Foundries that supply aluminium castings must prove the shape of each batch. Their inspectors measure by hand, one view at a time, and carry parts to a distant measuring room. They need a scanning station that goes to the part: a cart with a six-axis collaborative arm that carries a 3D scanner from view to view beside people. It must capture a casting from all sides in one set-up.

The foundry owns the station, runs it on two shifts and repairs it with its own fitters. A failed joint must not send the whole arm away. The shop is dusty, with oil mist and splashes, and its floors have ramps. An existing control box stands beside the cart and feeds the arm. The arm must also fit the foundry's other stands and tools.

| Need | Target or limit |
|---|---|
| Volume | 300 stations a year |
| Castings | up to 250 mm across |
| Arm payload | 5 kg, scanner included |
| Reach, base axis to wrist centre | at least 700 mm |
| Joint speed | 180°/s |
| Return to a taught view | within 0.2 mm |
| Arm supply | 48 V, 200 W on average |
| Arm sealing | IP54 |
| Drop at the scanner when power fails | at most 50 mm |
| Joint exchange | on site, hand tools, two hours |
| Arm's mounting face | four M8 on a 132 mm circle, two 8 mm dowels |
| Tool face | ISO 9409-1-50-4-M6 |
| Cart's floor space, handle and castors included | at most 1600 x 800 mm |
| Working surface | 800 to 1000 mm above the floor |
| Total mass | at most 400 kg |
| Push down on the handle | 500 N |
| Ramp, arm stretched out | 5° without tipping |
| Parts and assembly | at most €25,000 |

---

**1. Seeing all sides with a short arm**

At a viewing distance of about 500 mm, views from opposite sides lie up to 1000 mm apart. An arm that reached all of them would outgrow the cart. I turn the casting instead, on a bought rotary stage 752 mm from the base axis, and the arm works from one side. The casting's underside stays hidden: an open holder must stand the casting aslant, so that the stage turns its underside toward level views. Whether the arm reaches these, and what the holder hides, has to be worked out.

The links are 425 and 392 mm, and the wrist lies 109 mm beside the base axis. The wrist centre reaches √(817² + 109²) = 824 mm. The forearm is stepped 121.5 mm from the upper arm, so the two bare tubes pass with 41 mm between them.

**2. Five kilograms at full stretch**

I reckon the scanner, adapter included, at the whole 5 kg. With its centre about 0.98 m from the shoulder, it alone asks 5 × 9.81 × 0.98 = 48 N m. With the links I estimate 98 N m at the shoulder and 8.4 N m at wrist 1.

| Joint | Gravity load | Rated / peak |
|---|---|---|
| Base | small on a level floor | 103 / 150 N m |
| Shoulder | 98 N m, estimate | 103 / 150 N m |
| Elbow | 27 N m from the scanner, plus the forearm | 103 / 150 N m |
| Wrist 1 | 8.4 N m, estimate | 11 / 28 N m |
| Wrist 2 | 5 × 9.81 × 0.134 = 6.6 N m from the scanner | 11 / 28 N m |
| Wrist 3 | less, as the scanner sits near its axis | 11 / 28 N m |

Two module sizes cover six joints, which keeps spares and tooling few. The large motor gives 1.4 × 101 × 0.73 = 103 N m without end; its gear allows 108 on average.

A planetary gear with 3 arc minutes of play would let the scanner wander 0.00087 × 980 = 0.9 mm, so I use strain wave gears. Their crossed roller bearings carry the links. At 101:1, 180°/s needs 3030 rpm, and the large motor is wound for 3100.

I estimate 265 N m in a large gear when the arm stops at speed. That puts 265,000 / 13,300 = 20 MPa in the bored end of the 86 x 3 upper tube. Three times that at its pin holes, 60 MPa, is still far below the yield of 6061-T6, about 240 MPa.

**3. Holding the arm when power fails**

A friction brake on each motor would add a coil and an armature to the joint's length. I use a three-spoked star and a sprung pin instead; the star and its clutch take 7.3 mm behind the large motor's rear bearing. A solenoid holds the pin clear, and losing the supply releases it.

The star slips between lined washers, so the stop spares the gear. It holds 2 × 0.3 × 175 N × 13.3 mm × 101 = 141 N m, or 127 after a tenth is lost to wear.

The price is some sag: up to 120 / 101 = 1.2° a joint. Shoulder, elbow and wrist 1 together let the scanner down about 20 + 12 + 3 = 35 mm, before their clutches slip.

**4. Joints that a fitter can exchange**

Screws from outside need a collar beyond the 118 mm barrel, and screws from inside need the next joint opened. So where two full-width links meet, the screws stand in one and their heads pass keyholes in the other's rim. A twist locks them, and a spanner tightens them through a gap. Large couplings have ten M4, small ones eight M3. A dog-point screw clocks each joint. A PTFE ring and a rubber band close the gap. The upper tube is slimmer, so its end flanges have plain holes and open screw heads.

The drive board lies under a screwed cap with a foam gasket.

**5. Wires inside, scanner cables outside**

Supply and bus wires run loose through hollow shafts, inside a tube that turns with the output. One full turn twists them over 127 mm in a large joint: 2840°/m, where the wire bears 2990.

The scanner's Ethernet, USB and 12 V cables make an 8.8 mm bundle, and the small joints pass only 7.4 mm. They run outside, tied on every link from the upper arm outward.

The 12 V supply rides on the upper arm. It is potted to IP67 and has a fixed mains lead, as an open inlet could give a shock when splashed. Over 2.3 m of 1 mm² lead, 5.8 A lose 2 × 2.3 × 0.0175 × 5.8 = 0.47 V. From the floor they would lose over 1 V.

**6. A scanner that keeps its shape**

Cameras fixed to the 1.5 mm shell would move with it. Both cameras and the projector therefore stand on one 10 mm aluminium beam, and the adapter reaches through the shell to bear on it.

Parallel cameras 324 mm apart would lose 324 mm of common view. Each is turned in by 17°, so their axes cross 162 / tan 17° = 530 mm ahead. Two fans carry off the heat: 68 W warm 17 m³/h by 12 K.

**7. A heavy top on a small cart**

An aluminium top 25 mm thick would weigh 49 kg and still pass the ramp, but the station would sway more at each stop. A catalogue granite surface plate, 1220 x 600 x 100 mm and 205 kg, comes lapped flat with inserts. It rests on three rubber pads, so a twisted frame doesn't bend it; stops sit under its two free corners.

The frame is welded 50 x 50 x 2 tube. On an uneven floor two opposite castors can carry the cart, about 167 kg each; with the arm stretched out, one comes close to 200 kg. A full push on the handle, with its overhang, makes that 200 + 1.26 × 51 = 264 kg. Castors for 200 kg would be overloaded, so I use 300 kg ones. A make 15 mm taller would only lift the working surface to 915 mm.

**Making 300 a year**

- Housings, 900 of each size: gravity die cast A356 on sand cores, then milled. A large one from solid would start as a 4.8 kg block. The elbow counterpart is made the same way.
- Tubes, flanges, motor cans, shafts: turned, with milling where needed. Arm tubes are bonded and pinned to their ends.
- Caps, scanner cover, front panel, wire guards, tube steadies: injection moulded.
- Beam, brackets, adapter, base plate: milled from aluminium.
- Brake stars: laser cut from hardened strip.
- Brick saddle: laser sintered PA12.
- Cart: sawn tube and folded sheet, welded and powder coated.
- Bought: gears, motors, bearings, seals, encoder discs and magnets, cameras, projector, computer, power supply, stage, slab, castors.

**Assembly and service**

1. Build and test each joint on the bench: shaft, gear, motor, clutch, brake, board.
2. Weld the cart; add castors, slab, base plate, riser, stage and foot.
3. Couple joints and tubes outward from the foot, threading the wires on the way.
4. Plug in the boards and close the caps.
5. Mount the scanner and the 12 V supply, then tie the outer cables.

A board is reached under its cap, without uncoupling the joint. For a joint, uncouple both sides, untie and unplug its wires, and take off the plug that can't pass its tube.

**Check against the brief**

- Volume: to be tested with suppliers; the processes are chosen for 300 a year.
- Life on two shifts: not shown. It has to be worked out from the cycle of views for the gears, as the shoulder's 98 N m exceeds their 67 N m at 2000 rpm, and tested for the wires, which twist within 5% of their limit.
- Castings of 250 mm: to be tested with the chosen lenses. Their underside is still missed.
- Payload 5 kg: to be weighed with the scanner sealed and tested under load, as the shoulder has only 5% in hand. Bought parts 2.1, beam and brackets 0.7, shell and deck 0.7, mouldings 0.5, screws and wires 0.2 and adapter 0.3 make about 4.5 kg. The scanner's filters, guards and seals and the pull of its outer cables must stay within the other 0.5 kg.
- Reach: met, 824 mm.
- Speed: to be tested under load; the large motor has 2% in hand.
- Return within 0.2 mm: to be tested.
- Supply: 48 V met; 200 W average to be tested.
- IP54: to be tested on the arm. The scanner misses it, as it has open vents and isn't sealed. It needs filters and splash guards there, and seals round its lenses and plugs. How much air the fans still draw through the filters has to be worked out, and the cooling tested with them. The rotary stage has no stated sealing, and needs a guard or a sealed make.
- Drop: likely missed. The geometry gives 35 mm; the pin's rise and the clutch's slip add to it. Falling 1.2°, the shoulder gains 98 × 0.021 = 2 J. Its worn clutch has 127 − 98 = 29 N m to spare and slips 2 / 29 = 0.07 rad, some 70 mm at the scanner, less what the gear's friction takes. A moving arm drops further. The star needs more spokes and the clutch more grip, worked out within the gear's 284 N m and then tested.
- Joint exchange in two hours: to be tested.
- Mounting and tool faces: met. The foot has four holes for M8 on 132 mm and two for 8 mm dowels; the tool flange has four M6 on 50 mm, a 31.5 mm recess and a 6 mm dowel hole.
- Floor space: met, 1422 x 721 mm with castors turned outward.
- Surface height: met, 900 mm.
- Mass: met, estimated at 334 kg.
- Handle: met. With all 500 N at one leg, 500 × 120 / 1155 = 52 MPa, against a yield of 235 MPa. On an uneven floor a castor then carries at most 264 of its 300 kg.
- Ramp: met by calculation. The cart tips at about 11° with its wheels trailing inward.
- Cost: not costed; quotes and assembly times must be summed against €25,000 before release. Two module sizes, cast housings and the catalogue slab serve it.

Other weak spots: the joints have no hard stops, and the upper arm can meet the slab. A hand could be crushed there, so I limit the upper arm to 10° below level: the elbow, 61 mm in radius, then stays 263 − 425 × sin 10° − 61 = 128 mm above the slab. Forearm and scanner can still come down on it. The control box must enforce the shoulder's limit as a safety limit, and one turn each way at every joint to spare the wires, with speed and force limits beside people. Whether it can has to be checked. The outer cables bend tightly in a few far poses and will wear sooner there: their free lengths must change, or those poses be barred. The rubber pads sink under load and use up part of the 0.5 mm above the corner stops; how much, with creep, has to be worked out.

The model that follows has neither the open holder for the casting nor the scanner's filters, guards and seals, nor a guard for the stage. All three must be settled, the brake reworked and the control box checked, before I release it.

design.py (build123d, millimetres) builds the pieces and their assembly, and ends with product, the parts list, where each made piece names the folder of its shop programs. Its other words: bodies: what moves as one, the first standing still; joins: how the copies of a body hold; joints: a tree, each at 0 in the pose drawn; stops: copies that meet at the end of a range; couples: gears, screws, belts and cables; followers: pushed along until they touch; springs: their two ends; order: each copy with the way it comes from, and how far; show: about six seconds of the product at work; yearly: how many are made in a year; spec: the ratings, loads, sizes and flows of such a product; drives: what moves each axis; tools: tool points with their payload; harnesses: wires and cables with their ends, holds and runs, cut to length; tolerances: datums, sizes and fits that matter, by piece. Part 1 of 4:

FILE: design.py
"""Scanning station: a six-axis collaborative arm with a blue-light 3D scanner, on a granite-topped cart."""

import math
from types import SimpleNamespace

from build123d import *


# ---------------------------------------------------------------- axes and pose
SHOULDER_HEIGHT = 89.2  # mounting face to axis 2
UPPER_ARM = 425
FOREARM = 392.25
WRIST_OFFSET = 109.15  # axis 5 beside axis 1
WRIST_STEP = 94.65  # axis 4 to axis 6
FLANGE_REACH = 82.3  # axis 5 to the flange face
BASE_X, BASE_Y = -403, -106
FOOT_TURN = -135  # the way the arm's cable leaves
POSE = {"base": 84.8, "shoulder": 137.6, "elbow": 116.5, "wrist 1": 150.9, "wrist 2": -143.9, "wrist 3": 201.8}  # each housing against its output
ZERO = {"base": 90, "shoulder": 90, "elbow": 180, "wrist 1": 90, "wrist 2": -180, "wrist 3": 180}  # the controller's zeros: arm stretched out level
TRAVEL = 360  # each way from zero
JOINT_SPEED = 180
RATIO = 101  # 202 teeth in 204

# ---------------------------------------------------------------- screws and fits
# Screws in metal go in with medium-strength thread locker, except at lock nuts, earth points and plastic covers
PITCH = {3: 0.5, 4: 0.7, 5: 0.8, 6: 1, 8: 1.25}  # ISO metric coarse
TAP_DRILL = {3: 2.5, 4: 3.3, 5: 4.2, 6: 5, 8: 6.8}
CLEARANCE = {3: 3.4, 4: 4.5, 5: 5.5, 6: 6.6, 8: 9}
COUNTERBORE = {3: 6.5, 4: 8, 5: 10, 6: 11, 8: 15}
LEAD_IN = 0.5
PILOT_PLAY = 0.02  # off a spigot's radius
COUPLING_PLAY = 0.05  # the same at a coupling, which is twisted home by hand
BOND_GAP = 0.05  # off a bonded sleeve's radius
GEAR_PLAY = 0.005  # the same where a spigot centres the gear's mesh
REGISTER_BAND = [0, 0.022]  # on the diameter of the output flange's register: a transition fit in the flexspline's brim
SEAT_ZONE, PILOT_ZONE = 0.015, 0.02  # position of a shaft bearing's seat to its spigot, and of the housing's two pilots to each other
PRESS = 0.006  # on a journal's radius, k5
WAVE_PRESS = 0.015  # the same on the wave generator's seat, whose cam is bored H6
SLIDE_FIT = 0.006  # on the radius of a bearing ring that is pushed home by hand
HUB_GAP = 0.01  # the same for the code disc's hub, which retaining compound holds
HUB_PRESS, TUBE_PRESS = 0.01, 0.015  # on the radius of the ring magnet's hub and of the cable tube
DOWEL_PRESS, DOWEL_PLAY = 0.02, 0.03  # a reamed hole under and over its dowel
SHUT_OFF = 4  # degrees by which a face leans where a mould's core shuts on its cavity
CLINCH_HOLE = 4.2  # for self-clinching M3 nuts and standoffs

# ---------------------------------------------------------------- joint modules
# A module's origin is where its branch crosses its axis; +z runs to the cap and +x out of the branch.
SPIGOT = 6  # length of a coupling's pilot
LOCK_SCREW_AT = 3.2  # alignment screw behind a coupling's face
DOG_D, DOG_L, DOG_HOLE = 2, 1.5, (2.05, 1.7)  # its point enters the one hole in the spigot and clocks the coupling
RING_SEAT = 1  # step on a coupling's rim under the slide ring
SLIDE_RING_T, BAND_PROUD = 1, 0.6
SLIDE_RING_PLAY, SLIDE_RING_SLIT = 0.2, 0.5
BAND_PLAY, BAND_STRETCH = 0.5, 0.013  # the stretch is twice the moulding's tolerance
WEB_PILOT, CAN_PILOT = 1.5, 3  # recesses in the housing's web, for the gear and the motor can
PRELOAD_ROOM = 1.5  # for the spring under the front bearing
SEAL_LEAD = 30  # degrees of the cone that leads a seal's lip onto its track, ISO 6194-1
WAVE_FLAT, CLUTCH_FLAT = 0.9, 0.4  # depth of the flats that drive wave generator and friction washers
WAVE_FLAT_PLAY = 0.15  # the wave generator's press fit centres it, so its flats stand clear
SNAP_RING_W, SNAP_GROOVE, SNAP_BOSS = 2, 0.5, 3  # under the rear bearing
CAN_FLANGE, CAN_LIP = 3, 1  # the lip holds the rear bearing's outer ring and clears the clutch
BOARD_T, BOARD_LIFT = 1.6, 12
BOARD_POST_ANGLES = (60, 180, 300)
BOARD_HOLE = 3.2
STAR_T, STAR_SPOKES, STAR_FILLET = 1.5, 3, 3  # brake star
SHIM_T, LINING_T = 0.5, 1  # shim ring and friction washers of its clutch
SPRING_BITE = 0.2  # a spring washer is drawn so far into its seats
ENCODER_TOP = 9.6  # code disc's face above the motor can, 1.35 under its reader
HUB_STEP = 0.5  # shoulder under each encoder hub
MAGNET_LIFT, MAGNET_T = 0.4, 1.5  # ring magnet above the code disc
GUARD_L, GUARD_COLLAR, GUARD_WALL, GUARD_MOUTH = 4, 1.5, 0.8, 1  # wire guard in each end of a cable tube
STEADY_PLAY, STEADY_WALL, STEADY_FLANGE = 0.1, 1, 3.5  # bush in the board round the cable tube's free end
STEADY_POST_T, STEADY_TIE, STEADY_HEAD = 2.5, 13, 5  # its post, to whose head the wires are tied
PIN_D, PIN_PLAY, PIN_STEM, PIN_STEM_L, PIN_CLEAR = 6, 0.08, 2, 3.5, 0.5  # brake pin
PIN_STROKE = PIN_CLEAR + STAR_T
PIN_BORE, PIN_BORE_L, PIN_FLOOR, PIN_AIR = 3.8, 3.5, 1, 0.2  # its spring stands in it, on the floor of its guide
PIN_SPRING = {"wire": 0.25, "outer": 3.5, "active_coils": 8, "free_length": 10, "fitted_length": PIN_BORE_L + PIN_AIR}  # 0.6 N engaged, 0.9 N released
SOLENOID_D, SOLENOID_H, SOLENOID_CORE, SOLENOID_PINS = 16, 14, 5, 12
SOLENOID_PLUNGER, SOLENOID_ROD, SOLENOID_NOSE, SOLENOID_COLLAR = 7, 3, 5, 1.5
SOLENOID_REACH = BOARD_LIFT + BOARD_T - PIN_STEM_L
GASKET_T, GASKET_GAP = 2.5, 1.7  # free and squeezed
CAP_WALL, CAP_DRAFT = 2, 3.5
CAP_LIP, CAP_BEAD = 2.5, 3  # the cap's rim below and above the housing's slanted face
CAP_WELL = 7  # recess for a cap screw


def module(**sizes):
    """One size of joint module: its given sizes, and the heights that they stack up to."""
    j = SimpleNamespace(**sizes)
    j.bore = j.r - j.wall
    j.end = -j.out + j.rim + j.gap
    j.gear0 = j.end + j.disc
    j.gear1 = j.gear0 + j.gear_l
    j.web1 = j.gear1 + j.web
    j.can_seat = j.web1 + CAN_PILOT
    j.stack0 = j.web1 + j.m + 2 + j.winding
    j.stack1 = j.stack0 + j.stack
    j.roof0 = j.stack1 + j.winding + 1
    j.rear1 = j.roof0 + j.bearing_w
    j.star0 = j.rear1 + SHIM_T + LINING_T
    j.roof1 = j.star0 - PIN_CLEAR
    j.roof = j.roof1 - j.roof0
    j.pin_l = j.roof - PIN_FLOOR - PIN_AIR
    j.discs0 = j.star0 + STAR_T + LINING_T
    j.clip0 = j.discs0 + j.discs * j.spring_h
    j.code0 = j.clip0 + j.clip_t + 0.8
    j.shaft1 = j.roof1 + ENCODER_TOP
    j.board0 = j.roof1 + BOARD_LIFT
    j.board1 = j.board0 + BOARD_T
    j.wave1 = j.gear1 - 2
    j.mesh0 = j.wave1 - j.mesh_l
    j.wave0 = j.wave1 - j.wave_l
    j.floor = j.gear0 - 1.5
    j.shaft0 = j.floor + 0.5
    j.seal0 = j.floor + 1
    j.front0 = j.seal0 + j.seal_w + 0.5 + PRELOAD_ROOM
    j.front1 = j.front0 + j.bearing_w
    j.hub0 = j.stack0 - 3
    j.tube0 = j.floor - j.tube_seat
    j.nose0 = j.tube0 - j.tube_nose
    j.magnet0 = j.shaft1 + MAGNET_LIFT
    j.tube1 = j.board1 + STEADY_WALL
    j.steady_r = j.tube_r - HUB_STEP + STEADY_PLAY
    j.ring_r = j.r + BAND_PROUD - j.band_t - SLIDE_RING_T
    j.band_r = (j.ring_r + SLIDE_RING_T) * (1 - BAND_STRETCH)
    j.thread = j.screw_l - j.rim - j.washer_t + 1.5  # depth of a coupling's threads
    step = 360 / (j.screws + 2)
    j.coupling = [side + k * step for side in (0, 180) for k in range(1, j.screws // 2 + 1)]
    return j


# Stretched out with the scanner, the arm asks 98 N m of the shoulder and 8.4 N m of wrist 1.
# rated is what a joint gives without end, the lesser of motor and gear. Large: 1.4 N m x 101 x 0.73 = 103, under the gear's
# permissible average of 108. Small: the gear's permissible average of 11. The gears' 67 and 7.8 N m hold for steady running at 2000 rpm.
LARGE = module(
    name="Large", rated=103, peak=150, gear_torques=(67, 108, 284), motor_amps=11,
    r=59, branch_r=58, branch=68, blend=6, out=68, rim=3.5, gap=5, band_t=2.5,
    slant=17, slant_z=42, relief=51, cap_top=64.5, cap_tilt=6, cap_edge=10, post_r=51, posts={45: 70, 135: 60, 225: 60, 315: 70},
    m=4, screws=10, screw_l=12, screw_r=51, head_af=7, head_h=2.8, washer_d=9, washer_t=0.8,
    wall=4, pilot_r=44, neck_r=45.5, twist=11, disc=6.5, web=6, can_screws=(0, 90, 180, 270),
    gear=25, gear_r=55, gear_l=34, ring_l=19, race_r=44, spline_r=42.5, flex_r=31.2, brim_r=46,
    mesh_l=9, cam_r=22.5, wave_l=11.5, wave_r=14, wave_groove_r=13.3, wave_clip_t=1.5,
    ring_screws=12, ring_screw_r=51, ring_screw_l=25, spline_screws=12, spline_screw_r=38.5, spline_screw_l=16,
    stator_r=42.5, stator_bore_r=31.5, stack=13, winding=5.5, can_r=45, lead_r=36.5, lead_hole=8,
    bearing="6805", journal_r=12.5, bearing_r=18.5, bearing_w=7, seal_w=5, web_seal_r=21, front_seal_r=16, seal_lead=1.25, snap_t=1.5,
    shaft_bore_r=8.75, track_r=12, collar_r=16, rotor_r=25.5, star_bore_r=11, groove_r=10.5, clip_t=1.2,
    tube_r=8, tube_wall=1, tube_seat=10, tube_nose=8, pin_r=33, code_r=18, magnet_r=12, bundle=4.5,
    clutch_r=15.5, spoke=(6, 3), discs=3, spring_t=0.5, spring_h=0.7, spring_free=1.2, spring_force=175,
    board_r=47, board_flat=43, board_post_r=38, plugs={"J1": (18, 19), "J2": (32, 8), "J3": (-26.5, 6.5), "J4": (23, -20)},
)
SMALL = module(
    name="Small", rated=11, peak=28, gear_torques=(7.8, 11, 54), motor_amps=1.6,
    r=37.5, branch_r=37, branch=WRIST_STEP - 47, blend=5, out=47, rim=3, gap=4, band_t=1.6,
    slant=18, slant_z=26, relief=51, cap_top=57, cap_tilt=2, cap_edge=8, post_r=30.5, posts={60: 50, 180: 50, 300: 50},
    m=3, screws=8, screw_l=10, screw_r=30.5, head_af=5.5, head_h=2, washer_d=7, washer_t=0.5,
    wall=3.2, pilot_r=26, neck_r=26, twist=15, disc=4.5, web=5, can_screws=(0, 120, 240),
    gear=14, gear_r=35, gear_l=23.5, ring_l=16, race_r=26.5, spline_r=25, flex_r=17.9, brim_r=28,
    mesh_l=6, cam_r=12.5, wave_l=7.5, wave_r=8.5, wave_groove_r=8.1, wave_clip_t=1,
    ring_screws=8, ring_screw_r=32, ring_screw_l=20, spline_screws=8, spline_screw_r=22, spline_screw_l=10,
    stator_r=25, stator_bore_r=17.5, stack=8, winding=4, can_r=27, lead_r=21, lead_hole=5,
    bearing="6802", journal_r=7.5, bearing_r=12, bearing_w=5, seal_w=4, web_seal_r=15, front_seal_r=10.5, seal_lead=1, snap_t=1.2,
    shaft_bore_r=6, track_r=7.5, collar_r=11, rotor_r=13, star_bore_r=7.5, groove_r=7.15, clip_t=1,
    tube_r=5.5, tube_wall=1, tube_seat=6, tube_nose=6, pin_r=19, code_r=16, magnet_r=9, bundle=3,
    clutch_r=10.5, spoke=(4, 2), discs=5, spring_t=0.3, spring_h=0.4, spring_free=0.7, spring_force=48,
    board_r=32.5, board_flat=25, board_post_r=22, plugs={"J1": (-17, 13), "J2": (17, 0), "J3": (-9.5, -14.5)},
)

# ---------------------------------------------------------------- foot, tubes, elbow counterpart, tool flange
FOOT_D, FOOT_RING_H, FOOT_SEAT_H, FOOT_POCKET_R = 149, 16, 10.5, 45
FOOT_H = SHOULDER_HEIGHT - LARGE.out
FOOT_BOLT_R, FOOT_HOLE = 66, 8.5
FOOT_BOLTS = (45, 135, 225, 315)
FOOT_DOWELS, FOOT_DOWEL_D, FOOT_DOWEL_L = (112.5, 292.5), 8, 16
FOOT_CABLE_Z, FOOT_CABLE_HOLE, ARM_CABLE_D = 8, 11, 8
BUSH_SQUEEZE, BUSH_L = 0.35, 12
GRIP_POCKET, GRIP_X, GRIP_SCREWS, GRIP_BAR, GRIP_BITE = (45, 24), 49.5, 14, (20.5, 6.5, 2), 0.7  # cord grip under the coupling's face
JACKET_END = 10  # beyond the cord grip
GRIP_Z = FOOT_CABLE_Z + ARM_CABLE_D / 2 - GRIP_BITE
FOOT_EARTH, FOOT_EARTH_D = Rot(0, 0, 75) * Pos(48, 0, 8.5) * Rot(0, 0, 180), 13  # pocket for the earth lug
UPPER_TUBE_D, FOREARM_TUBE_D = 86, 75
UPPER_TUBE_WALL, FOREARM_TUBE_WALL = 3, 2.5
SLEEVE_L, SLEEVE_WALL, SOCKET_CUT = 25, 3, 0.5  # bonded tube ends
UPPER_TUBE_L = UPPER_ARM - 2 * (LARGE.branch + LARGE.rim)
FOREARM_STEP = LARGE.branch + LARGE.out + WRIST_STEP - WRIST_OFFSET
ELBOW_FACE = FOREARM_STEP - LARGE.out  # the counterpart's coupling above the forearm's axis
ELBOW_REACH, ELBOW_MOUTH_R = 100, 39
ELBOW_WALL, ELBOW_LAND = 4, 14
# Sections of the counterpart's bend: inner x, z; outer x, z; half width.
ELBOW_ROWS = [(58, 48, -58, 48, 58), (58, 46, -56, 20, 59), (60, 43, -37, -10, 54), (64, 41, 2, -34, 48), (72, 40, 48, -40, 41), (90, 39, 90, -39, 39)]
FOREARM_COLLAR = 4
TUBE_PIN_D, TUBE_PIN_L, TUBE_PIN_AT = 2.5, 6, 7  # grooved pins clock each bonded end and back up its bond
UPPER_PINS, FOREARM_PINS = (30, 150, 270), (60, 180, 300)  # all but one of each
FOREARM_TUBE_L = FOREARM - SMALL.branch - SMALL.rim - SMALL.gap - FOREARM_COLLAR - ELBOW_REACH
TOOL_L = FLANGE_REACH - SMALL.out
TOOL_FACE_D, TOOL_FACE_H, TOOL_RECESS_D, TOOL_RECESS_H = 63, 6.5, 31.5, 6  # ISO 9409-1-50-4-M6
TOOL_BOLT_R, TOOL_BOLTS, TOOL_THREAD, TOOL_DOWEL_D, TOOL_DOWEL_L = 25, (45, 135, 225, 315), 10.5, 6, 12  # ISO 9409-1-50-4-M6
TOOL_POCKET, TOOL_BOARD_R, TOOL_BOARD_LIFT, TOOL_POST_R = 19.5, 23, 5, 19
TOOL_PLUGS = {"J1": (-17, 0, 270), "J2": (8, 0, 90)}  # x, y and angle of the bus plug and the socket's plug on the tool board
TOOL_TIE_R = 16  # tie mount under the last joint's output flange
TOOL_SOCKET_Z, TOOL_SOCKET_SEAT = -11.5, 36  # M8 x 0.5 panel thread of an IEC 61076-2-104 socket

# ---------------------------------------------------------------- scanner: x along it, -y the way it looks, z from its underside
SCAN_W, SCAN_D, SCAN_H = 440, 210, 80
SHELL_T, SHELL_SEAM, BEZEL_L = 1.5, 0.3, 5
SCAN_FRONT, SCAN_BACK, SCAN_FLAT = -SCAN_D / 2, SCAN_D / 2, (SCAN_W - SCAN_H) / 2
SHELL_EDGE = [(SCAN_FLAT, 16), (119, 0), (73, 86)]  # rear edge of the black shell, from its end to the tongue
SKIN, SKIN_PLAY, END_PLAY = 2.5, 0.4, 0.6  # wall of the mouldings, their play in the shell, and more at each end for shrinkage and warmth
COVER_LEAD = 1
COVER_ROWS = [(-8, 0), (20, 0.3), (62, 20), (SCAN_BACK, 65)]  # y, and how far each end has drawn in
COVER_DRAFT, COVER_EDGE = 0.6, 11
COVER_NOTCH = [(50, -8), (44, 72)]  # round the beam's tail
TOE_IN = 17  # with the wide lens set, both cameras see a field 500 wide at 390 from the front
PANEL_NOSE, PANEL_VALLEY, PANEL_DRAFT = (65, -92), (118, -58), 2
PANEL_RIBS, PANEL_RIB_W, PANEL_RIB_FOOT = 13, 1.5, 1.8  # on each flank of the nose
CAMERA_X, CAMERA_BACK = 162, 22  # a camera's axis at the front panel, and its bracket's face behind that
LENS_D, LENS_RING_D, LENS_OUT, LENS_FLUTES = 38, 46, 33, 12
PROJECTOR_LENS_D, PROJECTOR_LENS_TIP = 40, -128
PROJECTOR, PROJECTOR_LIFT = (80, 76, 61), 1.5  # on insulating washers, which keep its heat out of the beam
PROJECTOR_Y, PROJECTOR_SCREWS = -28, (64, 40)
BEAM_T = 10
BEAM_OUTLINE = [(62, -72), (112, -50), (130, -50), (181, -61), (181, -14), (40, -14), (40, 66)]  # one half
BEAM_CORNER = 7
BEAM_TOP = SHELL_T + BEAM_T
BRACKET_W, BRACKET_T, BRACKET_H, BRACKET_BORE = 50, 10, 52, 32
BRACKET_FEET, CAMERA_SCREWS = (-11, 5), 34
BRACKET_PINS, CAMERA_DOWEL_D, CAMERA_DOWEL_L, CAMERA_DOWEL_OUT = (-19, -3), 3, 12, 4
CAMERA = (44, 44, 42)
PANEL_POST, PANEL_POST_AT, PANEL_SCREW_Z = (12, 10, 26), (51, -64), 31
DECK_T, DECK_W, DECK_FRONT, DECK_H = 2, 238, 14, 54
DECK_SCREWS = [(-8, 20), (28, 26), (14, 56)]
COMPUTER, COMPUTER_AT, COMPUTER_SCREWS, COMPUTER_LIFT = (100, 72), (-66, 60), (92, 64), 6  # Pico-ITX
PORTS, PORT_Z, PORT_WINDOW = {"usb": -86, "lan": -67}, 29, (40, 18)
PORT_X = sum(PORTS.values()) / len(PORTS)
# The supply's push-pull socket, size 1B: its place, its M12 x 1 thread, the flats that keep it from turning, and its flange
POWER_AT, POWER_D, POWER_FLATS, POWER_FLANGE, POWER_THREAD, POWER_L, POWER_NUT_H = (-109, 31), 12, 10.5, (14, 1.5), 9, 19.5, 2.5
# Air enters behind the computer, passes its heat sink, is led by the baffle through the projector's fins, and leaves by two fans:
# about 17 m3/h, which 68 W warm by 12 K.
FAN, FAN_T, FANS, FAN_Z, FAN_SCREWS, FAN_HOLE, FAN_STUD_L = 50, 15, (32, 92), 41, 40, 3.5, 25
VENT_W, VENT_PITCH = 4, 6.5
INLETS = [(-19.5, 40, 5, 42), (-80, 51.5, 9, 19), (-126, 40, 2, 34)]  # x, z, slots and their length
OUTLETS = [(x, FAN_Z, 7, 42) for x in FANS]
BAFFLE_X, BAFFLE_T, BAFFLE_H, BAFFLE_NOTCH = -2, 8, 60, (34, 18, 21)  # the notch for the cables: y, width, height
COVER_SCREWS = (-43, 62)
ADAPTER, ADAPTER_CORNER, ADAPTER_SCREWS, ADAPTER_SEAT = (66, 126, 13.5), 12, (40, 110), 5
ADAPTER_DOWELS, ADAPTER_DOWEL_OUT = [(0, 55), (8, -55)], 5  # they fit one way round
SHELL_SCREWS = [(-110, -24), (-66, -60), (66, -60), (110, -24)]
BADGE, BADGE_Y, TYPE_PLATE, TYPE_PLATE_AT, BADGE_T = (126, 44), 26, (52, 11), (107, -59), 0.5
BRICK, BRICK_AT, BRICK_LEAN = (195, 35, 60), 220, -70  # the scanner's supply, on edge behind the upper arm
BRICK_RIBS, BRICK_RIB_PITCH, BRICK_GROOVE, BRICK_CROWN, BRICK_EDGE = 35, 4.2, (1.6, 1), 1.2, 1.5  # its upper side is ribbed, and drafted from the middle
BRICK_LEAD, BRICK_LEAD_WAY, BRICK_SLEEVE = (16, 4), (10, 30), (5.5, 3.5, 14)  # the 12 V lead's place and slant, past the elbow; radii and length of its sleeve
BRICK_SIDE, BRICK_SCREWS, BRICK_THREAD = -21, (128, 12, 0, 13), 7  # its lower side, which the folded forearm clears, and the inserts in it
SADDLE, SADDLE_WING, WING_TURN, SADDLE_PITCH = (184, 3, 12), 9, -45, 65  # between the supply and the tube's far side
SADDLE_SCREWS = [BRICK_AT + k * SADDLE_PITCH for k in (-1, 0, 1)]
SADDLE_CHEEK = (18, 25, 5)  # width, height and thickness of the two to which the supply is screwed
MAINS_D, MAINS_TIE = 5, (52, -122, 25)  # along and round the shoulder's branch, and the lead's heading there
CLIP_W, CLIP_T, CLIP_BEND, CLIP_LINER, CLIP_WIDE = 12, 0.8, 1.5, 1.5, 14.4  # P-clips on the cart
CLIPS = {5: (11, 3.5, 270), 8: (12.5, 4.7, 281)}  # by cable size: reach to the stud, straight rubber, and how far that goes round
STRAP_AT, STRAP_TURN, STRAP_W, STRAP_T, STRAP_LOOP = 285, 15, 14, 1.5, 8  # on the forearm
TIE_MOUNT, BRICK_TIES, SHELL_TIE = (16, 10, 4), [(-70, 12, 0), (80, 16, 20)], (-80, 55, 155)  # places on the face, and the cables' heading
WRIST_TIES = {"wrist 2": (-90, 10, -20), "wrist 3": (95, 10, 20)}  # round and along each barrel, and the heading; at the joints' zeros all ties face one way
SCANNER_BUNDLE = 8.8  # Ethernet, USB and 12 V together
CABLE_DROPS, CABLE_END_Y, SLAB_TAPE = (110, 75, 45), 450, (-582, 15)

# ---------------------------------------------------------------- cart
SLAB, SLAB_TOP = (1220, 600, 100), 900  # height above the floor
SLAB_NOSE = (20, -60)  # radius and start of the polished edge over which the cables slide
INSERT_D, INSERT_L = 14, 22
INSERT_X, INSERT_Y = (-536, -270, 270, 536), (-211, 17, 250)
INSERT_GROUPS = [(0, 250), (0, 17), (0, -146), (0, -193), (-33, -250), (33, -250), (473, 17), (520, 17), (577, -16), (577, 50)]  # toward the front and the right end
INSERTS = [(x, y) for x in INSERT_X for y in INSERT_Y if (x, y) != (INSERT_X[-1], INSERT_Y[1])] + INSERT_GROUPS
NAME_PLATE, NAME_PLATE_Z = (172, 50, 1), 866
PLATE_T = 19
PLATE_OUTLINE = [(-153, -127), (153, -127), (153, 255), (45, 340), (-153, 340)]  # about axis 1
PLATE_HOLES = [(x - BASE_X, y - BASE_Y) for y in INSERT_Y[:2] for x in INSERT_X[:2]]  # three are bolted, the rear right one stays empty
RISER_D, RISER_H, LID_T = 150, 137, 18
RISER_BORE, RISER_BOLT_R, RISER_BOLTS, RISER_THREAD = 110, 65, (45, 135, 225, 315), 18
RISER_DOWELS, RISER_DOWEL_IN = (22.5, 247.5), 10  # in both ends; they fit one way round
PAD, PAD_T = 50, 8
PADS = [(-575, -270), (-575, 270), (575, 0)]  # three supports
SLAB_STOPS, SLAB_STOP_D, SLAB_STOP_H = [(575, -270), (575, 270)], 30, PAD_T - 0.5  # just clear under the two free corners
TRAY, TRAY_T = (1234, 614, 44), 3
STITCHES, STITCH_PITCH, STITCH_L, STITCH_R = 7, 188, 42, 4.5  # welds along each long side of the tray
TUBE, TUBE_WALL, TUBE_R = 50, 2, 4
FRAME_L, FRAME_W = 1248, 624
FRAME_TOP = SLAB_TOP - SLAB[2] - PAD_T - TRAY_T
CASTOR_HEIGHT, CASTOR_PAD, CASTOR_BOLTS = 155, (130, 140, 10), (60, 80)
CASTOR_INSET = (27, 6)  # pads from the frame's ends and sides; arm stretched out and wheels trailing inward, it tips at 11 degrees
CASTOR_PEDAL_PIN = (-63, 0, -25.25)
FRAME_BOTTOM = CASTOR_HEIGHT + CASTOR_PAD[2]
POST_L = FRAME_TOP - FRAME_BOTTOM - 2 * TUBE
BAY, END_BAY = (FRAME_L - 3 * TUBE) / 2, FRAME_W - 2 * TUBE
SHEET_T, SHEET_FOLD, SHEET_GAP = 1.5, 20, 2  # folded edges
FLOOR_T, FLOOR_LAP = 2, 20
PLUG_CAP = 4
PLUG_DEEP, PLUG_RIBS, PLUG_RIB_PITCH = 17, 4, 3.7
EARTH_X, EARTH_STUD_L, EARTH_FLANGE, EARTH_THREAD, LUG_T, LOCK_WASHER_T = -400, 10, 1, 10, 0.8, 0.6
HANDLE_D, HANDLE_WALL, HANDLE_W, HANDLE_OUT, HANDLE_BEND = 30, 2, 560, 120, 60
HANDLE_PLATE, HANDLE_WELD = (54, 42, 6), 3
STAGE, STAGE_AT, STAGE_TABLE_D, STAGE_TABLE_H = (127, 127, 45), (341, 0), 122, 7
STAGE_CORNER, STAGE_LABEL, STAGE_ADJUSTER = 11.5, (0.6, 76, 20), (-41, 20)  # type plate on its left, hole for the worm's adjuster in front
STAGE_SCREWS, STAGE_SEAT = 104, 20  # sunk in its corners

# ---------------------------------------------------------------- the casting on the stage
WORKPIECE_TURN = -46
DRUM_R, DRUM_H, DRUM_DRAFT, DRUM_WALL, DRUM_EDGE, DRUM_FLAT, DRUM_FLANGE = 59, 54, 2, 6, 5, 45, (63, 10)
DRUM_BEADS, DRUM_BEAD_R, DRUM_PIPS, FLANGE_LUGS = (-47, -131), 6, [(-36, 27), (-41, 34)], [(3, 3), (22, 7)]  # angles, and heights
DRUM_BLOCK, DRUM_BLOCK_AT, DRUM_POST_W = (12, 12, 8), (-5, 32), 7  # on the flat; its right side and its top
TURRET_R, TURRET_H, TURRET_Y, TURRET_NECK = 38, 21, 14, 34
NIPPLE_AT, NIPPLE = (28, 44), [(0, -4), (4, -4), (3.5, 7), (5.5, 9), (5.5, 12, 1), (2.5, 12), (2.5, 19, 0.5), (0, 19)]
EAR_Y, EAR_T, EAR_FOOT, EAR_R, EAR_EYE, EAR_EYE_Z = 44, 12, 41, 17, 18, 134  # the far ear; the near one is flush with the flat
EAR_POCKET, EAR_POCKET_Z, EAR_PAD, EAR_BOW = (28, 4), 89, (20, 1.5, 9), (36, 2)
PORT_AT, PORT_OUTLINE = (-67, 38), [(0, -70), (19, -70, 3), (19, -20), (23, -14), (23, 0, 1), (19.5, 0, 0.5), (19.5, -12), (16, -14), (16, -62), (0, -62)]
LUG_TURN, LUG_W, LUG_OUTLINE, LUG_PADS = 35, 24, [(56, 8), (63, 8), (86, 21), (86, 24), (56, 24)], [(70, 11, 30), (61, 6, 33)]  # a pad's place, radius and top

UP = (Align.CENTER, Align.CENTER, Align.MIN)
DOWN = (Align.CENTER, Align.CENTER, Align.MAX)


# ---------------------------------------------------------------- sketches and features that many pieces share
def on_circle(r, angles):
    return [(r * math.cos(math.radians(a)), r * math.sin(math.radians(a))) for a in angles]


def spaced(count, start=0):
    return [start + 360 * k / count for k in range(count)]


def corners(w, h, x=0, y=0):
    return [(x + i * w / 2, y + k * h / 2) for i, k in ((-1, -1), (1, -1), (1, 1), (-1, 1))]


def both_sides(half):
    return [*half, *((-x, y) for x, y in reversed(half))]


def slope(degrees):
    return math.tan(math.radians(degrees))


def broken(outline):
    """The corners (r, z) of a turned outline; a third number chamfers that corner."""
    points = []
    for k, (r, z, *edge) in enumerate(outline):
        if not edge:
            points.append((r, z))
            continue
        for other in (outline[k - 1], outline[(k + 1) % len(outline)]):
            share = edge[0] / math.dist((r, z), other[:2])
            points.append((r + (other[0] - r) * share, z + (other[1] - z) * share))
    return points


def figure(points, plane=Plane.XY, corner=0):
    """A closed outline as a sketch that faces the way of its plane."""
    area = sum(a[0] * b[1] - b[0] * a[1] for a, b in zip(points, [*points[1:], points[0]]))
    with BuildSketch(plane) as sketch:
        Polygon(*(points if area > 0 else points[::-1]), align=None)
        if corner:
            fillet(sketch.vertices(), corner)
    return sketch.sketch


def turn(outline, mode=Mode.ADD):
    revolve(figure(broken(outline), Plane.XZ), Axis.Z, mode=mode)


def ring_outline(inner, outer, low, high):
    return [(inner, low), (outer, low), (outer, high), (inner, high)]


def top(z):
    return Plane.XY.offset(z)


def holes(face, points, d, depth):
    """Holes at points of a plane; they go in against its normal, or along it if depth is negative."""
    with Locations(*[face.location * Pos(*p) for p in points]):
        Cylinder(d / 2, abs(depth), align=DOWN if depth > 0 else UP, mode=Mode.SUBTRACT)


def tapped(face, points, m, depth):
    """Blind threads, drilled three pitches deeper."""
    holes(face, points, m, depth)
    holes(face, points, TAP_DRILL[m], depth + math.copysign(3 * PITCH[m], depth))


def round_the_tube(d, z, angles, frame=Pos()):
    """Frames on a tube's outside at the height z; their z points outward."""
    return [frame * Rot(0, 0, a) * Pos(d / 2, 0, z) * Rot(0, 90, 0) for a in angles]


def pin_holes(frames, depth):
    for frame in frames:
        holes(Plane(frame), [(0, 0)], TUBE_PIN_D, depth)


def turned(outline):
    with BuildPart() as piece:
        turn(outline)
    return piece.part


def plate(w, h, t, corner):
    with BuildPart() as piece:
        with BuildSketch():
            RectangleRounded(w, h, corner)
        extrude(amount=t)
    return piece.part


# ---------------------------------------------------------------- joint module: made pieces
def slanted(j, lift=0):
    """The plane of the housing's cap end, high at the branch."""
    return Plane(Pos(0, 0, j.slant_z) * Rot(0, -j.slant, 0)).offset(lift)


def branch_face(j):
    """A coupling's frame: z toward the piece that mounts there, x through the two places without a screw."""
    return Pos(j.branch, 0, 0) * Rot(0, 90, 0)


def coupling_seat(j, face, outside):
    """Pilot bore, threads and alignment screw of the side of a coupling that holds the screws."""
    with Locations(face):
        Cylinder(j.pilot_r, SPIGOT + 1, align=DOWN, mode=Mode.SUBTRACT)
        Cone(j.pilot_r, j.pilot_r + LEAD_IN, LEAD_IN, align=DOWN, mode=Mode.SUBTRACT)
    tapped(Plane(face), on_circle(j.screw_r, j.coupling), j.m, j.thread)
    holes(Plane(face * Pos(-outside - 1, 0, -LOCK_SCREW_AT) * Rot(0, -90, 0)), [(0, 0)], 3, outside - j.pilot_r + 2)


def housing_skin(j, stock=0):
    """Barrel and branch with their blend; stock lengthens the three ends."""
    with BuildPart() as skin:
        Cylinder(j.r, 4 * j.r, rotation=(0, 0, 180))
        with BuildSketch(Plane.YZ.rotated((90, 0, 0))):
            Circle(j.branch_r)
        extrude(amount=j.branch + stock)
        fillet([e for e in skin.edges() if e.geom_type not in (GeomType.LINE, GeomType.CIRCLE)], j.blend)
        split(bisect_by=top(j.end - stock), keep=Keep.TOP)
        split(bisect_by=slanted(j, stock), keep=Keep.BOTTOM)
    return skin.part


def housing_room(j):
    """The cored room over the web and in the branch; the barrel's wall shuts the gear off from the cable way."""
    with BuildPart() as room:
        with BuildSketch(Plane.YZ):
            Circle(j.pilot_r - 1)
        extrude(amount=j.branch + 5)
        with Locations((0, 0, j.can_seat + 1)):
            Cylinder(j.r + 1, 2 * j.r, align=DOWN, rotation=(0, 0, 180), mode=Mode.SUBTRACT)
            Cylinder(j.bore, j.cap_top + 5 - j.can_seat, align=UP, rotation=(0, 0, 180))
    return room.part


def housing_seats(j):
    """The machined outline inside the barrel: gear room, spline pilot, seal seat, can pilot and can seat."""
    under = j.gear1 - WEB_PILOT
    return [(0, j.end), (j.gear_r + 0.5, j.end), (j.gear_r + 0.5, under), (j.spline_r, under, LEAD_IN), (j.spline_r, j.gear1),
            (j.web_seal_r, j.gear1, LEAD_IN), (j.web_seal_r, j.gear1 + j.seal_w), (j.collar_r + 2, j.gear1 + j.seal_w), (j.collar_r + 2, j.web1),
            (j.can_r, j.web1), (j.can_r, j.can_seat, LEAD_IN), (j.bore - 0.4, j.can_seat), (j.bore - 0.4, j.can_seat + 2), (0, j.can_seat + 2)]


def housing(j):
    skin, room = housing_skin(j), housing_room(j)
    with BuildPart() as case:
        add(skin)
        add(room, mode=Mode.SUBTRACT)
        turn(housing_seats(j), Mode.SUBTRACT)
        holes(top(j.web1), on_circle(j.spline_screw_r, spaced(j.spline_screws)), CLEARANCE[j.m], j.web)
        holes(top(j.can_seat), on_circle(j.post_r, [*j.posts, *j.can_screws]), 3, j.web + WEB_PILOT + CAN_PILOT)
        coupling_seat(j, branch_face(j), j.branch_r + 1)
    return case.part


def cap_dome(j, wall=0):
    """The cap's drafted side and tilted crown; with wall, the room inside it."""
    low = j.slant_z - j.r * slope(j.slant) - 8
    r, high = j.r + 1 - wall, j.cap_top + 10 - low
    crown = Plane(Pos(0, 0, j.cap_top - wall) * Rot(0, -j.cap_tilt, 0))
    with BuildPart() as dome:
        with Locations((0, 0, low)):
            Cone(r, r - high * slope(CAP_DRAFT), high, align=UP)
        split(bisect_by=crown, keep=Keep.BOTTOM)
        fillet(dome.faces().sort_by(Axis.Z)[-1].edges(), j.cap_edge - wall)
    return dome.part


def cap_rim(j, r, low, high):
    """A slice of a drafted round between two planes parallel to the slanted face."""
    with BuildPart() as rim:
        with Locations((0, 0, j.slant_z)):
            Cone(r + 30 * slope(0.6), r - 30 * slope(0.6), 60)
        split(bisect_by=slanted(j, low), keep=Keep.TOP)
        split(bisect_by=slanted(j, high), keep=Keep.BOTTOM)
    return rim.part


def post_tops(j):
    return [(*on_circle(j.post_r, [a])[0], j.can_seat + CAN_FLANGE + length) for a, length in j.posts.items()]


def cap_skin(j):
    """The cap as a solid, with its bead and screw wells."""
    dome, bead = cap_dome(j), cap_rim(j, j.r + 1.9, -CAP_LIP, CAP_BEAD)
    with BuildPart() as skin:
        add(dome)
        split(bisect_by=slanted(j), keep=Keep.TOP)
        add(bead)
        with Locations(*[(x, y, z + CAP_WALL) for x, y, z in post_tops(j)]):
            Cone(CAP_WELL / 2, CAP_WELL / 2 + 20 * slope(2), 20, align=UP, mode=Mode.SUBTRACT)
    return skin.part


def cap_room(j):
    """The room inside the cap, less the bosses round its screw wells, with the rebate for gasket and housing."""
    dome, rebate = cap_dome(j, CAP_WALL), cap_rim(j, j.r + 0.4, -CAP_LIP - 1, GASKET_GAP)
    boss = CAP_WELL / 2 + 1.6
    with BuildPart() as room:
        add(dome)
        with Locations(*post_tops(j)):
            Cone(boss, boss + 20 * slope(2), 20, align=UP, mode=Mode.SUBTRACT)
            Cylinder(CLEARANCE[3] / 2, CAP_WALL, align=UP)
        add(rebate)
    return room.part


def cap_relief(j):
    """Where the lip is cut back to clear the branch's blend."""
    lip = j.slant_z + on_circle(j.r, [j.relief])[0][0] * slope(j.slant) - 2 * CAP_LIP
    with BuildPart() as relief:
        extrude(figure([(0, 0), *on_circle(2 * j.r, (-j.relief, j.relief))], top(lip)), j.r / 2, taper=SHUT_OFF)
        split(bisect_by=slanted(j, GASKET_GAP), keep=Keep.BOTTOM)
    return relief.part


def cap(j):
    skin, room, relief = cap_skin(j), cap_room(j), cap_relief(j)
    with BuildPart() as lid:
        add(skin)
        add(room, mode=Mode.SUBTRACT)
        add(relief, mode=Mode.SUBTRACT)
    return lid.part


def gasket(j):
    stretch = 1 / math.cos(math.radians(j.slant))
    with BuildPart() as seal:
        with BuildSketch():
            Ellipse((j.r - 0.2) * stretch, j.r - 0.2)
            Ellipse((j.r - 3.5) * stretch, j.r - 3.5, mode=Mode.SUBTRACT)
        extrude(amount=GASKET_T)
    return seal.part


def coupling_outline(j, z):
    """Spigot, keyhole rim and neck of a coupling whose face lies at z."""
    spigot = j.pilot_r - COUPLING_PLAY
    return [(spigot, z - SPIGOT, LEAD_IN), (spigot, z), (j.r, z, 0.3), (j.r, z + j.rim - RING_SEAT), (j.ring_r, z + j.rim - RING_SEAT),
            (j.ring_r, z + j.rim), (j.neck_r, z + j.rim), (j.neck_r, z + j.rim + j.gap)]


def dog_seat(j, z):
    """Where the alignment screw meets the spigot of a coupling whose face lies at z."""
    return round_the_tube(2 * (j.pilot_r - COUPLING_PLAY), z - LOCK_SCREW_AT, [180])[0]


def dog_hole(j, z):
    holes(Plane(dog_seat(j, z)), [(0, 0)], *DOG_HOLE)


def keyholes(j, z):
    """Each screw's head passes the wide end; the twist brings its shank along the arc to the stop at the narrow one."""
    with BuildSketch(top(z)) as slots:
        for a in j.coupling:
            SlotArc(Edge.make_circle(j.screw_r, start_angle=a, end_angle=a + j.twist), CLEARANCE[j.m])
        with Locations(*on_circle(j.screw_r, [a + j.twist for a in j.coupling])):
            Circle(j.washer_d / 2 + 0.25)
    extrude(slots.sketch, j.rim, dir=(0, 0, 1), mode=Mode.SUBTRACT)
    dog_hole(j, z)


def output_flange_outline(j):
    """Its boss holds the seal, the preload spring and the sliding outer ring of the front bearing, which runs in the gear's grease."""
    boss, boss_r, floor, ledge = j.front1 + 0.5, j.bearing_r + 2.5, j.tube0 - 1, j.front0 - PRELOAD_ROOM
    register, recess, seat, socket = j.brim_r - GEAR_PLAY, j.pilot_r - 3, j.bearing_r + SLIDE_FIT, j.tube_r - PILOT_PLAY - TUBE_PRESS
    return [(recess, -j.out - SPIGOT), *coupling_outline(j, -j.out), (j.gear_r, j.end), (j.gear_r, j.gear0, 0.3),
            (register, j.gear0), (register, j.gear0 + 1.5, LEAD_IN), (boss_r, j.gear0 + 1.5), (boss_r, boss, LEAD_IN),
            (seat, boss, LEAD_IN), (seat, ledge), (j.front_seal_r, ledge, 0.3), (j.front_seal_r, j.seal0), (j.track_r + 1, j.seal0), (j.track_r + 1, j.floor),
            (socket, j.floor, 0.3), (socket, j.tube0), (j.tube_r - HUB_STEP, j.tube0), (j.tube_r - HUB_STEP, floor, 0.3), (recess, floor)]


def output_flange(j):
    with BuildPart() as flange:
        turn(output_flange_outline(j))
        keyholes(j, -j.out)
        holes(top(j.gear0), on_circle(j.ring_screw_r, spaced(j.ring_screws)), j.m, j.disc)
    return flange.part


def cable_tube_outline(j, stock=0):
    """It turns with the output, keeps the wires off the spinning shaft and carries the absolute encoder's ring on a shoulder.
    Its nose passes the flange, and lengthens the stretch in which the wires twist."""
    bore, outside, neck, nose = j.tube_r - j.tube_wall, j.tube_r - PILOT_PLAY + stock, j.tube_r - HUB_STEP + HUB_PRESS + 2 * stock, guard_collar_r(j)
    return [(bore, j.nose0), (nose, j.nose0, 0.2), (nose, j.tube0), (outside, j.tube0, 0.2), (outside, j.magnet0), (neck, j.magnet0), (neck, j.tube1, 0.2), (bore, j.tube1)]


def guard_collar_r(j):
    return j.tube_r - HUB_STEP - 0.05


def wire_guard(j):
    """A bell-mouthed bush; the wires twist on it and never touch the tube's edge. Board and ring magnet come off over it."""
    seat, collar = j.tube_r - j.tube_wall, guard_collar_r(j)
    with BuildPart() as guard:
        turn([(seat - GUARD_WALL, -GUARD_L), (seat - 0.15, -GUARD_L), (seat - 0.1, 0), (collar, 0), (collar, GUARD_COLLAR), (seat - GUARD_WALL + 0.1, GUARD_COLLAR)])
        fillet(guard.faces().sort_by(Axis.Z)[-1].inner_wires()[0].edges(), GUARD_MOUTH)
    return guard.part


def steady_bore(j):
    """Above the wire guard's collar it tapers."""
    low, high = STEADY_WALL + GUARD_COLLAR, STEADY_TIE - STEADY_HEAD / 2
    return [(0, -BOARD_T), (j.steady_r, -BOARD_T), (j.steady_r, low), (j.steady_r - (high - low) * slope(SHUT_OFF), high), (0, high)]


def tube_steady(j):
    """It centres board and cable tube on each other. Its post reaches over the tube's mouth, where the wires' twist ends in a tie."""
    inner, outer = j.bundle / 2 + 0.1, j.steady_r + STEADY_FLANGE
    with BuildPart() as steady:
        turn([(0, -BOARD_T), (j.steady_r + STEADY_WALL, -BOARD_T, 0.3), (j.steady_r + STEADY_WALL, 0), (outer, 0), (outer, STEADY_WALL), (0, STEADY_WALL)])
        with BuildSketch(top(STEADY_WALL)), Locations(((inner + outer - 0.3) / 2, 0)):
            RectangleRounded(outer - inner - 0.3, STEADY_POST_T, 0.6)
        extrude(amount=STEADY_TIE + STEADY_HEAD / 2 - STEADY_WALL, taper=1)
        turn(steady_bore(j), Mode.SUBTRACT)
    return steady.part


def motor_shaft_outline(j, stock=0):
    """Seal track, front journal, wave generator seat, seal collar, rotor seat, rear journal, clutch seat, code disc seat; stock is left for grinding."""
    track, front, wave, collar = (r + stock for r in (j.track_r - PILOT_PLAY, j.journal_r + PRESS, j.wave_r + WAVE_PRESS, j.collar_r))
    rotor, rear, seat, hub = j.rotor_r - 0.015, j.journal_r - SLIDE_FIT + stock, j.star_bore_r - PILOT_PLAY, j.star_bore_r - HUB_STEP - HUB_GAP + stock
    cone, wave_slot, slot = j.seal_lead / slope(SEAL_LEAD), j.wave0 - j.wave_clip_t - 0.1, j.clip0 + j.clip_t
    return [(j.shaft_bore_r, j.shaft0), (j.track_r - j.seal_lead, j.shaft0), (track, j.shaft0 + cone + stock / slope(SEAL_LEAD)), (track, j.front0 - LEAD_IN),
            (front, j.front0), (front, j.front1), (wave, j.front1, 0.3), (wave, wave_slot), (j.wave_groove_r, wave_slot), (j.wave_groove_r, j.wave0), (wave, j.wave0),
            (wave, j.wave1), (j.collar_r - j.seal_lead, j.wave1), (collar, j.wave1 + cone + stock / slope(SEAL_LEAD)), (collar, j.hub0), (j.rotor_r + 1.5, j.hub0, 0.3),
            (j.rotor_r + 1.5, j.stack0 - 1), (rotor, j.stack0 - 1), (rotor, j.stack1 + 1, LEAD_IN), (j.journal_r + 1.2, j.stack1 + 1),
            (j.journal_r + 1.2, j.roof0), (rear, j.roof0), (rear, j.rear1 - LEAD_IN), (seat, j.rear1 - 0.1), (seat, j.clip0 - 0.1), (j.groove_r, j.clip0 - 0.1),
            (j.groove_r, slot), (seat, slot), (seat, j.code0), (hub, j.code0), (hub, j.shaft1, 0.3), (j.shaft_bore_r, j.shaft1)]

def shaft_flats(j):
    """Distance from the axis, start and end of the pairs of flats that drive the wave generator and the friction washers."""
    return [(j.wave_r - WAVE_FLAT, j.front1, j.wave1 - 1), (j.star_bore_r - CLUTCH_FLAT, j.code0, j.rear1 + 0.2)]


def motor_shaft(j):
    with BuildPart() as shaft:
        turn(motor_shaft_outline(j))
        for x, start, end in shaft_flats(j):
            with Locations(*[(side * (x + 1), 0, (start + end) / 2) for side in (-1, 1)]):
                Box(2, 2 * x, abs(end - start), mode=Mode.SUBTRACT)
    return shaft.part


def winding_room(j):
    """Inner and outer radius of the trough in the can's roof, round the bearing's boss."""
    return j.bearing_r + 2.5, j.stator_r - 0.8


def motor_can_outline(j):
    """The rear bearing lies between its lip and a snap ring, and locates the shaft both ways."""
    spigot, seat, flange, bore = j.can_r - GEAR_PLAY, j.stator_r + 0.025, j.bore - 0.8, j.bearing_r - PRESS
    groove, slot, boss, ledge = j.bearing_r + SNAP_GROOVE, j.roof0 - j.snap_t - 0.1, j.roof0 - SNAP_BOSS, winding_room(j)[1]
    return [(seat, j.web1 + 0.2, LEAD_IN), (spigot, j.web1 + 0.2, 0.3), (spigot, j.can_seat), (flange, j.can_seat, 0.3), (flange, j.can_seat + CAN_FLANGE),
            (j.can_r, j.can_seat + CAN_FLANGE), (j.can_r, j.roof1, 1), (j.bearing_r - CAN_LIP, j.roof1), (j.bearing_r - CAN_LIP, j.rear1), (bore, j.rear1),
            (bore, j.roof0), (groove, j.roof0), (groove, slot), (bore, slot), (bore, boss, 0.3), (ledge, boss), (ledge, j.stack1), (seat, j.stack1)]


def motor_can(j):
    with BuildPart() as can:
        turn(motor_can_outline(j))
        turn(ring_outline(*winding_room(j), j.roof0 - SNAP_BOSS, j.roof0), Mode.SUBTRACT)
        holes(top(j.can_seat + CAN_FLANGE), on_circle(j.post_r, [*j.posts, *j.can_screws]), CLEARANCE[3], CAN_FLANGE)
        holes(top(j.roof1), on_circle(j.board_post_r, BOARD_POST_ANGLES), 3, j.roof)
        holes(top(j.roof1), [(0, j.pin_r)], PIN_D, j.roof - PIN_FLOOR)
        holes(top(j.roof1), [(0, -j.lead_r)], j.lead_hole, j.roof)
    return can.part


def brake_star(j):
    """Its spokes pass the brake pin's stem and strike its foot. They taper, so that they are light and spring under the blow."""
    tip, (root_w, tip_w) = j.pin_r - PIN_STEM / 2 - 0.4, j.spoke
    half = tip_w / 2 + (root_w - tip_w) / 2 * tip / (tip - j.clutch_r)
    with BuildPart() as star:
        with BuildSketch() as blank:
            with PolarLocations(0, STAR_SPOKES, start_angle=30):
                Polygon((0, -half), (tip, -tip_w / 2), (tip, tip_w / 2), (0, half), align=None)
            Circle(j.clutch_r)
            fillet([v for v in blank.vertices() if abs(math.hypot(v.X, v.Y) - j.clutch_r) < 0.01 and abs(v.Y) > 0.01], STAR_FILLET)
            Circle(j.star_bore_r + 0.15, mode=Mode.SUBTRACT)
        extrude(amount=STAR_T)
    return star.part


def brake_pin_outline(j, stock=0):
    foot, stem, seat = (PIN_D - PIN_PLAY) / 2 + stock, PIN_STEM / 2, PIN_BORE_L - j.pin_l
    return [(0, seat), (PIN_BORE / 2, seat), (PIN_BORE / 2, -j.pin_l), (foot, -j.pin_l, 0.3), (foot, 0, 0.2), (stem, 0), (stem, PIN_STEM_L, 0.2), (0, PIN_STEM_L)]


def make_large_brake_pin():
    return turned(brake_pin_outline(LARGE))


def make_small_brake_pin():
    return turned(brake_pin_outline(SMALL))


def make_brake_spring():
    r = PIN_SPRING["outer"] / 2
    return turned(ring_outline(r - PIN_SPRING["wire"], r, 0, PIN_SPRING["fitted_length"]))


def solenoid_pins(j):
    return [(side * SOLENOID_PINS / 2, j.pin_r) for side in (-1, 1)]


def drive_board(j):
    with BuildPart() as board:
        with BuildSketch():
            Circle(j.board_r)
            with Locations((j.board_flat + 20, 0)):  # way for the wires from the branch
                Rectangle(40, 2 * j.board_r, mode=Mode.SUBTRACT)
            with Locations((0, -j.lead_r - 10)):  # way for the motor's leads
                SlotCenterToCenter(20, j.lead_hole, rotation=90, mode=Mode.SUBTRACT)
            with Locations(*on_circle(j.post_r, j.posts)):
                Circle(3.8, mode=Mode.SUBTRACT)
            Circle(j.steady_r + STEADY_WALL + 0.1, mode=Mode.SUBTRACT)
        extrude(amount=BOARD_T)
        holes(top(BOARD_T), on_circle(j.board_post_r, BOARD_POST_ANGLES), BOARD_HOLE, BOARD_T)
        holes(top(BOARD_T), [(0, j.pin_r)], SOLENOID_NOSE + 0.2, BOARD_T)
        holes(top(BOARD_T), solenoid_pins(j), 1, BOARD_T)
    return board.part


def band_width(j, play=SLIDE_RING_PLAY):
    return j.gap + RING_SEAT - play


def slide_ring_outline(j):
    return ring_outline(j.ring_r + SLIDE_RING_PLAY / 2, j.ring_r + SLIDE_RING_T, 0, band_width(j))


def slide_ring(j):
    """Slit, so that it opens over the coupling once the screws are tight."""
    with BuildPart() as ring:
        turn(slide_ring_outline(j))
        with Locations((j.ring_r, 0, 0)):
            Box(6, SLIDE_RING_SLIT, band_width(j), align=UP, mode=Mode.SUBTRACT)
    return ring.part


def band(j):
    """Rim and housing keep it from slipping off. At its moulded size: stretched over the slide ring it stands some tenths prouder"""
    return turned(ring_outline(j.band_r, j.r + BAND_PROUD, 0, band_width(j, BAND_PLAY)))


def make_large_housing():
    return housing(LARGE)


def make_small_housing():
    return housing(SMALL)


def make_large_cap():
    return cap(LARGE)


def make_small_cap():
    return cap(SMALL)


def make_large_gasket():
    return gasket(LARGE)


def make_small_gasket():
    return gasket(SMALL)


def make_large_output_flange():
    return output_flange(LARGE)


def make_small_output_flange():
    return output_flange(SMALL)


def make_large_cable_tube():
    return turned(cable_tube_outline(LARGE))


def make_small_cable_tube():
    return turned(cable_tube_outline(SMALL))


def make_large_wire_guard():
    return wire_guard(LARGE)


def make_small_wire_guard():
    return wire_guard(SMALL)


def make_large_tube_steady():
    return tube_steady(LARGE)


def make_small_tube_steady():
    return tube_steady(SMALL)


def make_large_motor_shaft():
    return motor_shaft(LARGE)


def make_small_motor_shaft():
    return motor_shaft(SMALL)


def make_large_motor_can():
    return motor_can(LARGE)


def make_small_motor_can():
    return motor_can(SMALL)


def make_large_brake_star():
    return brake_star(LARGE)


def make_small_brake_star():
    return brake_star(SMALL)


def make_large_drive_board():
    return drive_board(LARGE)


def make_small_drive_board():
    return drive_board(SMALL)


def make_large_slide_ring():
    return slide_ring(LARGE)


def make_small_slide_ring():
    return slide_ring(SMALL)


def make_large_band():
    return band(LARGE)


def make_small_band():
    return band(SMALL)


# ---------------------------------------------------------------- joint module: bought pieces
def raceway(j, r):
    """The vee in which the crossed rollers run, from below."""
    middle = j.gear0 + (j.ring_l + 3) / 2
    return [(r, middle - 2), (r + 2, middle), (r, middle + 2)]


def make_circular_spline(j):
    """With the inner ring of the output bearing."""
    ring = j.gear0 + j.ring_l
    with BuildPart() as spline:
        turn([(j.flex_r + 1, j.gear0 + 3.5), (j.race_r, j.gear0 + 3.5), *raceway(j, j.race_r), (j.race_r, ring), (j.spline_r - GEAR_PLAY, ring),
              (j.spline_r - GEAR_PLAY, j.gear1, 0.4), (j.flex_r + 0.1, j.gear1), (j.flex_r + 0.1, j.mesh0), (j.flex_r + 1, j.mesh0)])
        holes(top(j.gear1), on_circle(j.spline_screw_r, spaced(j.spline_screws)), j.m, j.spline_screw_l - j.web + 2)
    return spline.part


def make_flexspline(j):
    """Hat-shaped, with the outer ring of the output bearing on its brim."""
    ring, race = j.gear0 + j.ring_l, j.race_r + 0.1
    with BuildPart() as hat:
        turn([(j.brim_r, j.gear0), (j.gear_r, j.gear0, 0.3), (j.gear_r, ring), (race, ring), *raceway(j, race)[::-1], (race, j.gear0 + 3),
              (j.flex_r, j.gear0 + 3), (j.flex_r, j.wave1), (j.flex_r - 0.5, j.wave1), (j.flex_r - 0.5, j.gear0 + 2.5), (j.brim_r, j.gear0 + 2.5)])
        holes(top(ring), on_circle(j.ring_screw_r, spaced(j.ring_screws)), CLEARANCE[j.m], j.ring_l)
    return hat.part


def keyed_ring(outline, flat, keyed):
    """A ring whose bore has two flats over the length keyed; its outline starts at the bore's lower edge."""
    bore, low = outline[0]
    with BuildPart() as ring:
        turn(outline)
        with Locations(*[(side * (flat + 0.75), 0, low) for side in (-1, 1)]):
            Box(1.5, bore, keyed, align=UP)
    return ring.part


def make_wave_generator(j):
    """A solid cam with its flexible bearing, pressed on the shaft. The pilots and the shaft's bearings centre it; it bears 0.02 off centre."""
    outer = j.flex_r - 0.55
    return keyed_ring([(j.wave_r, j.wave0), (j.cam_r, j.wave0), (j.cam_r, j.mesh0), (outer, j.mesh0), (outer, j.wave1), (j.wave_r, j.wave1)],
                      j.wave_r - WAVE_FLAT + WAVE_FLAT_PLAY, j.wave_l - 1.5)


def make_friction_washer(j):
    return keyed_ring(ring_outline(j.star_bore_r + 0.02, j.clutch_r, 0, LINING_T), j.star_bore_r - CLUTCH_FLAT + 0.02, LINING_T)


def make_shim_ring(j):
    """It bears on the rear bearing's inner ring alone."""
    return turned(ring_outline(j.star_bore_r + 0.02, j.journal_r + 1.25, 0, SHIM_T))


def make_snap_ring(j):
    groove = j.bearing_r + SNAP_GROOVE
    with BuildPart() as ring:
        turn(ring_outline(groove - SNAP_RING_W, groove, 0, j.snap_t))
        with Locations((groove, 0)):
            Box(4 * SNAP_RING_W, j.bearing_r / 2, j.snap_t, align=UP, mode=Mode.SUBTRACT)
    return ring.part


def make_stator(j):
    inner, outer, low, high = j.stator_bore_r + 1.3, j.stator_r - 1.8, j.stack0 - j.winding, j.stack1 + j.winding
    with BuildPart() as stator:
        turn([(inner, low, 1), (outer, low, 1), (outer, j.stack0), (j.stator_r, j.stack0), (j.stator_r, j.stack1, 0.3), (outer, j.stack1),
              (outer, high, 1), (inner, high, 1), (inner, j.stack1), (j.stator_bore_r, j.stack1), (j.stator_bore_r, j.stack0), (inner, j.stack0)])
        with Locations((0, 0, j.stack0)), PolarLocations(j.stator_bore_r, 18):  # slot mouths
            Box(2, 1.2, j.stack, align=UP, mode=Mode.SUBTRACT)
    return stator.part


def make_rotor(j):
    outer = j.stator_bore_r - 0.6
    with BuildPart() as rotor:
        turn([(j.rotor_r, j.stack0 - 1, 0.3), (outer, j.stack0 - 1), (outer, j.stack1 + 1), (j.rotor_r, j.stack1 + 1)])
        with Locations((0, 0, j.stack0 - 1)), PolarLocations(outer, 20):  # between the magnets
            Box(4, 0.6, j.stack + 2, align=UP, mode=Mode.SUBTRACT)
    return rotor.part


def ball_track(j, gap=0):
    """The face between a bearing's rings, from below; the row of balls is drawn as a ridge on the inner ring"""
    r, middle = j.journal_r + 0.32 * (j.bearing_r - j.journal_r) + gap, j.bearing_w / 2
    return [(r, 0), (r, middle - 1), (r + 1, middle - 0.5), (r + 1, middle + 0.5), (r, middle + 1), (r, j.bearing_w)]


def make_inner_ring(j):
    return turned([(j.journal_r, 0, 0.3), *ball_track(j), (j.journal_r, j.bearing_w, 0.3)])


def make_outer_ring(j):
    return turned([(j.bearing_r, 0, 0.3), (j.bearing_r, j.bearing_w, 0.3), *ball_track(j, 0.05)[::-1]])


def make_shaft_seal(shaft_r, seat_r, w):
    return turned([(shaft_r + 1, 0), (seat_r, 0, 0.3), (seat_r, w, 0.3), (seat_r - 1, w), (seat_r - 1, 1), (shaft_r + 1.6, 1),
                   (shaft_r + 1.2, w - 0.5), (shaft_r, w - 1), (shaft_r, w - 1.4)])
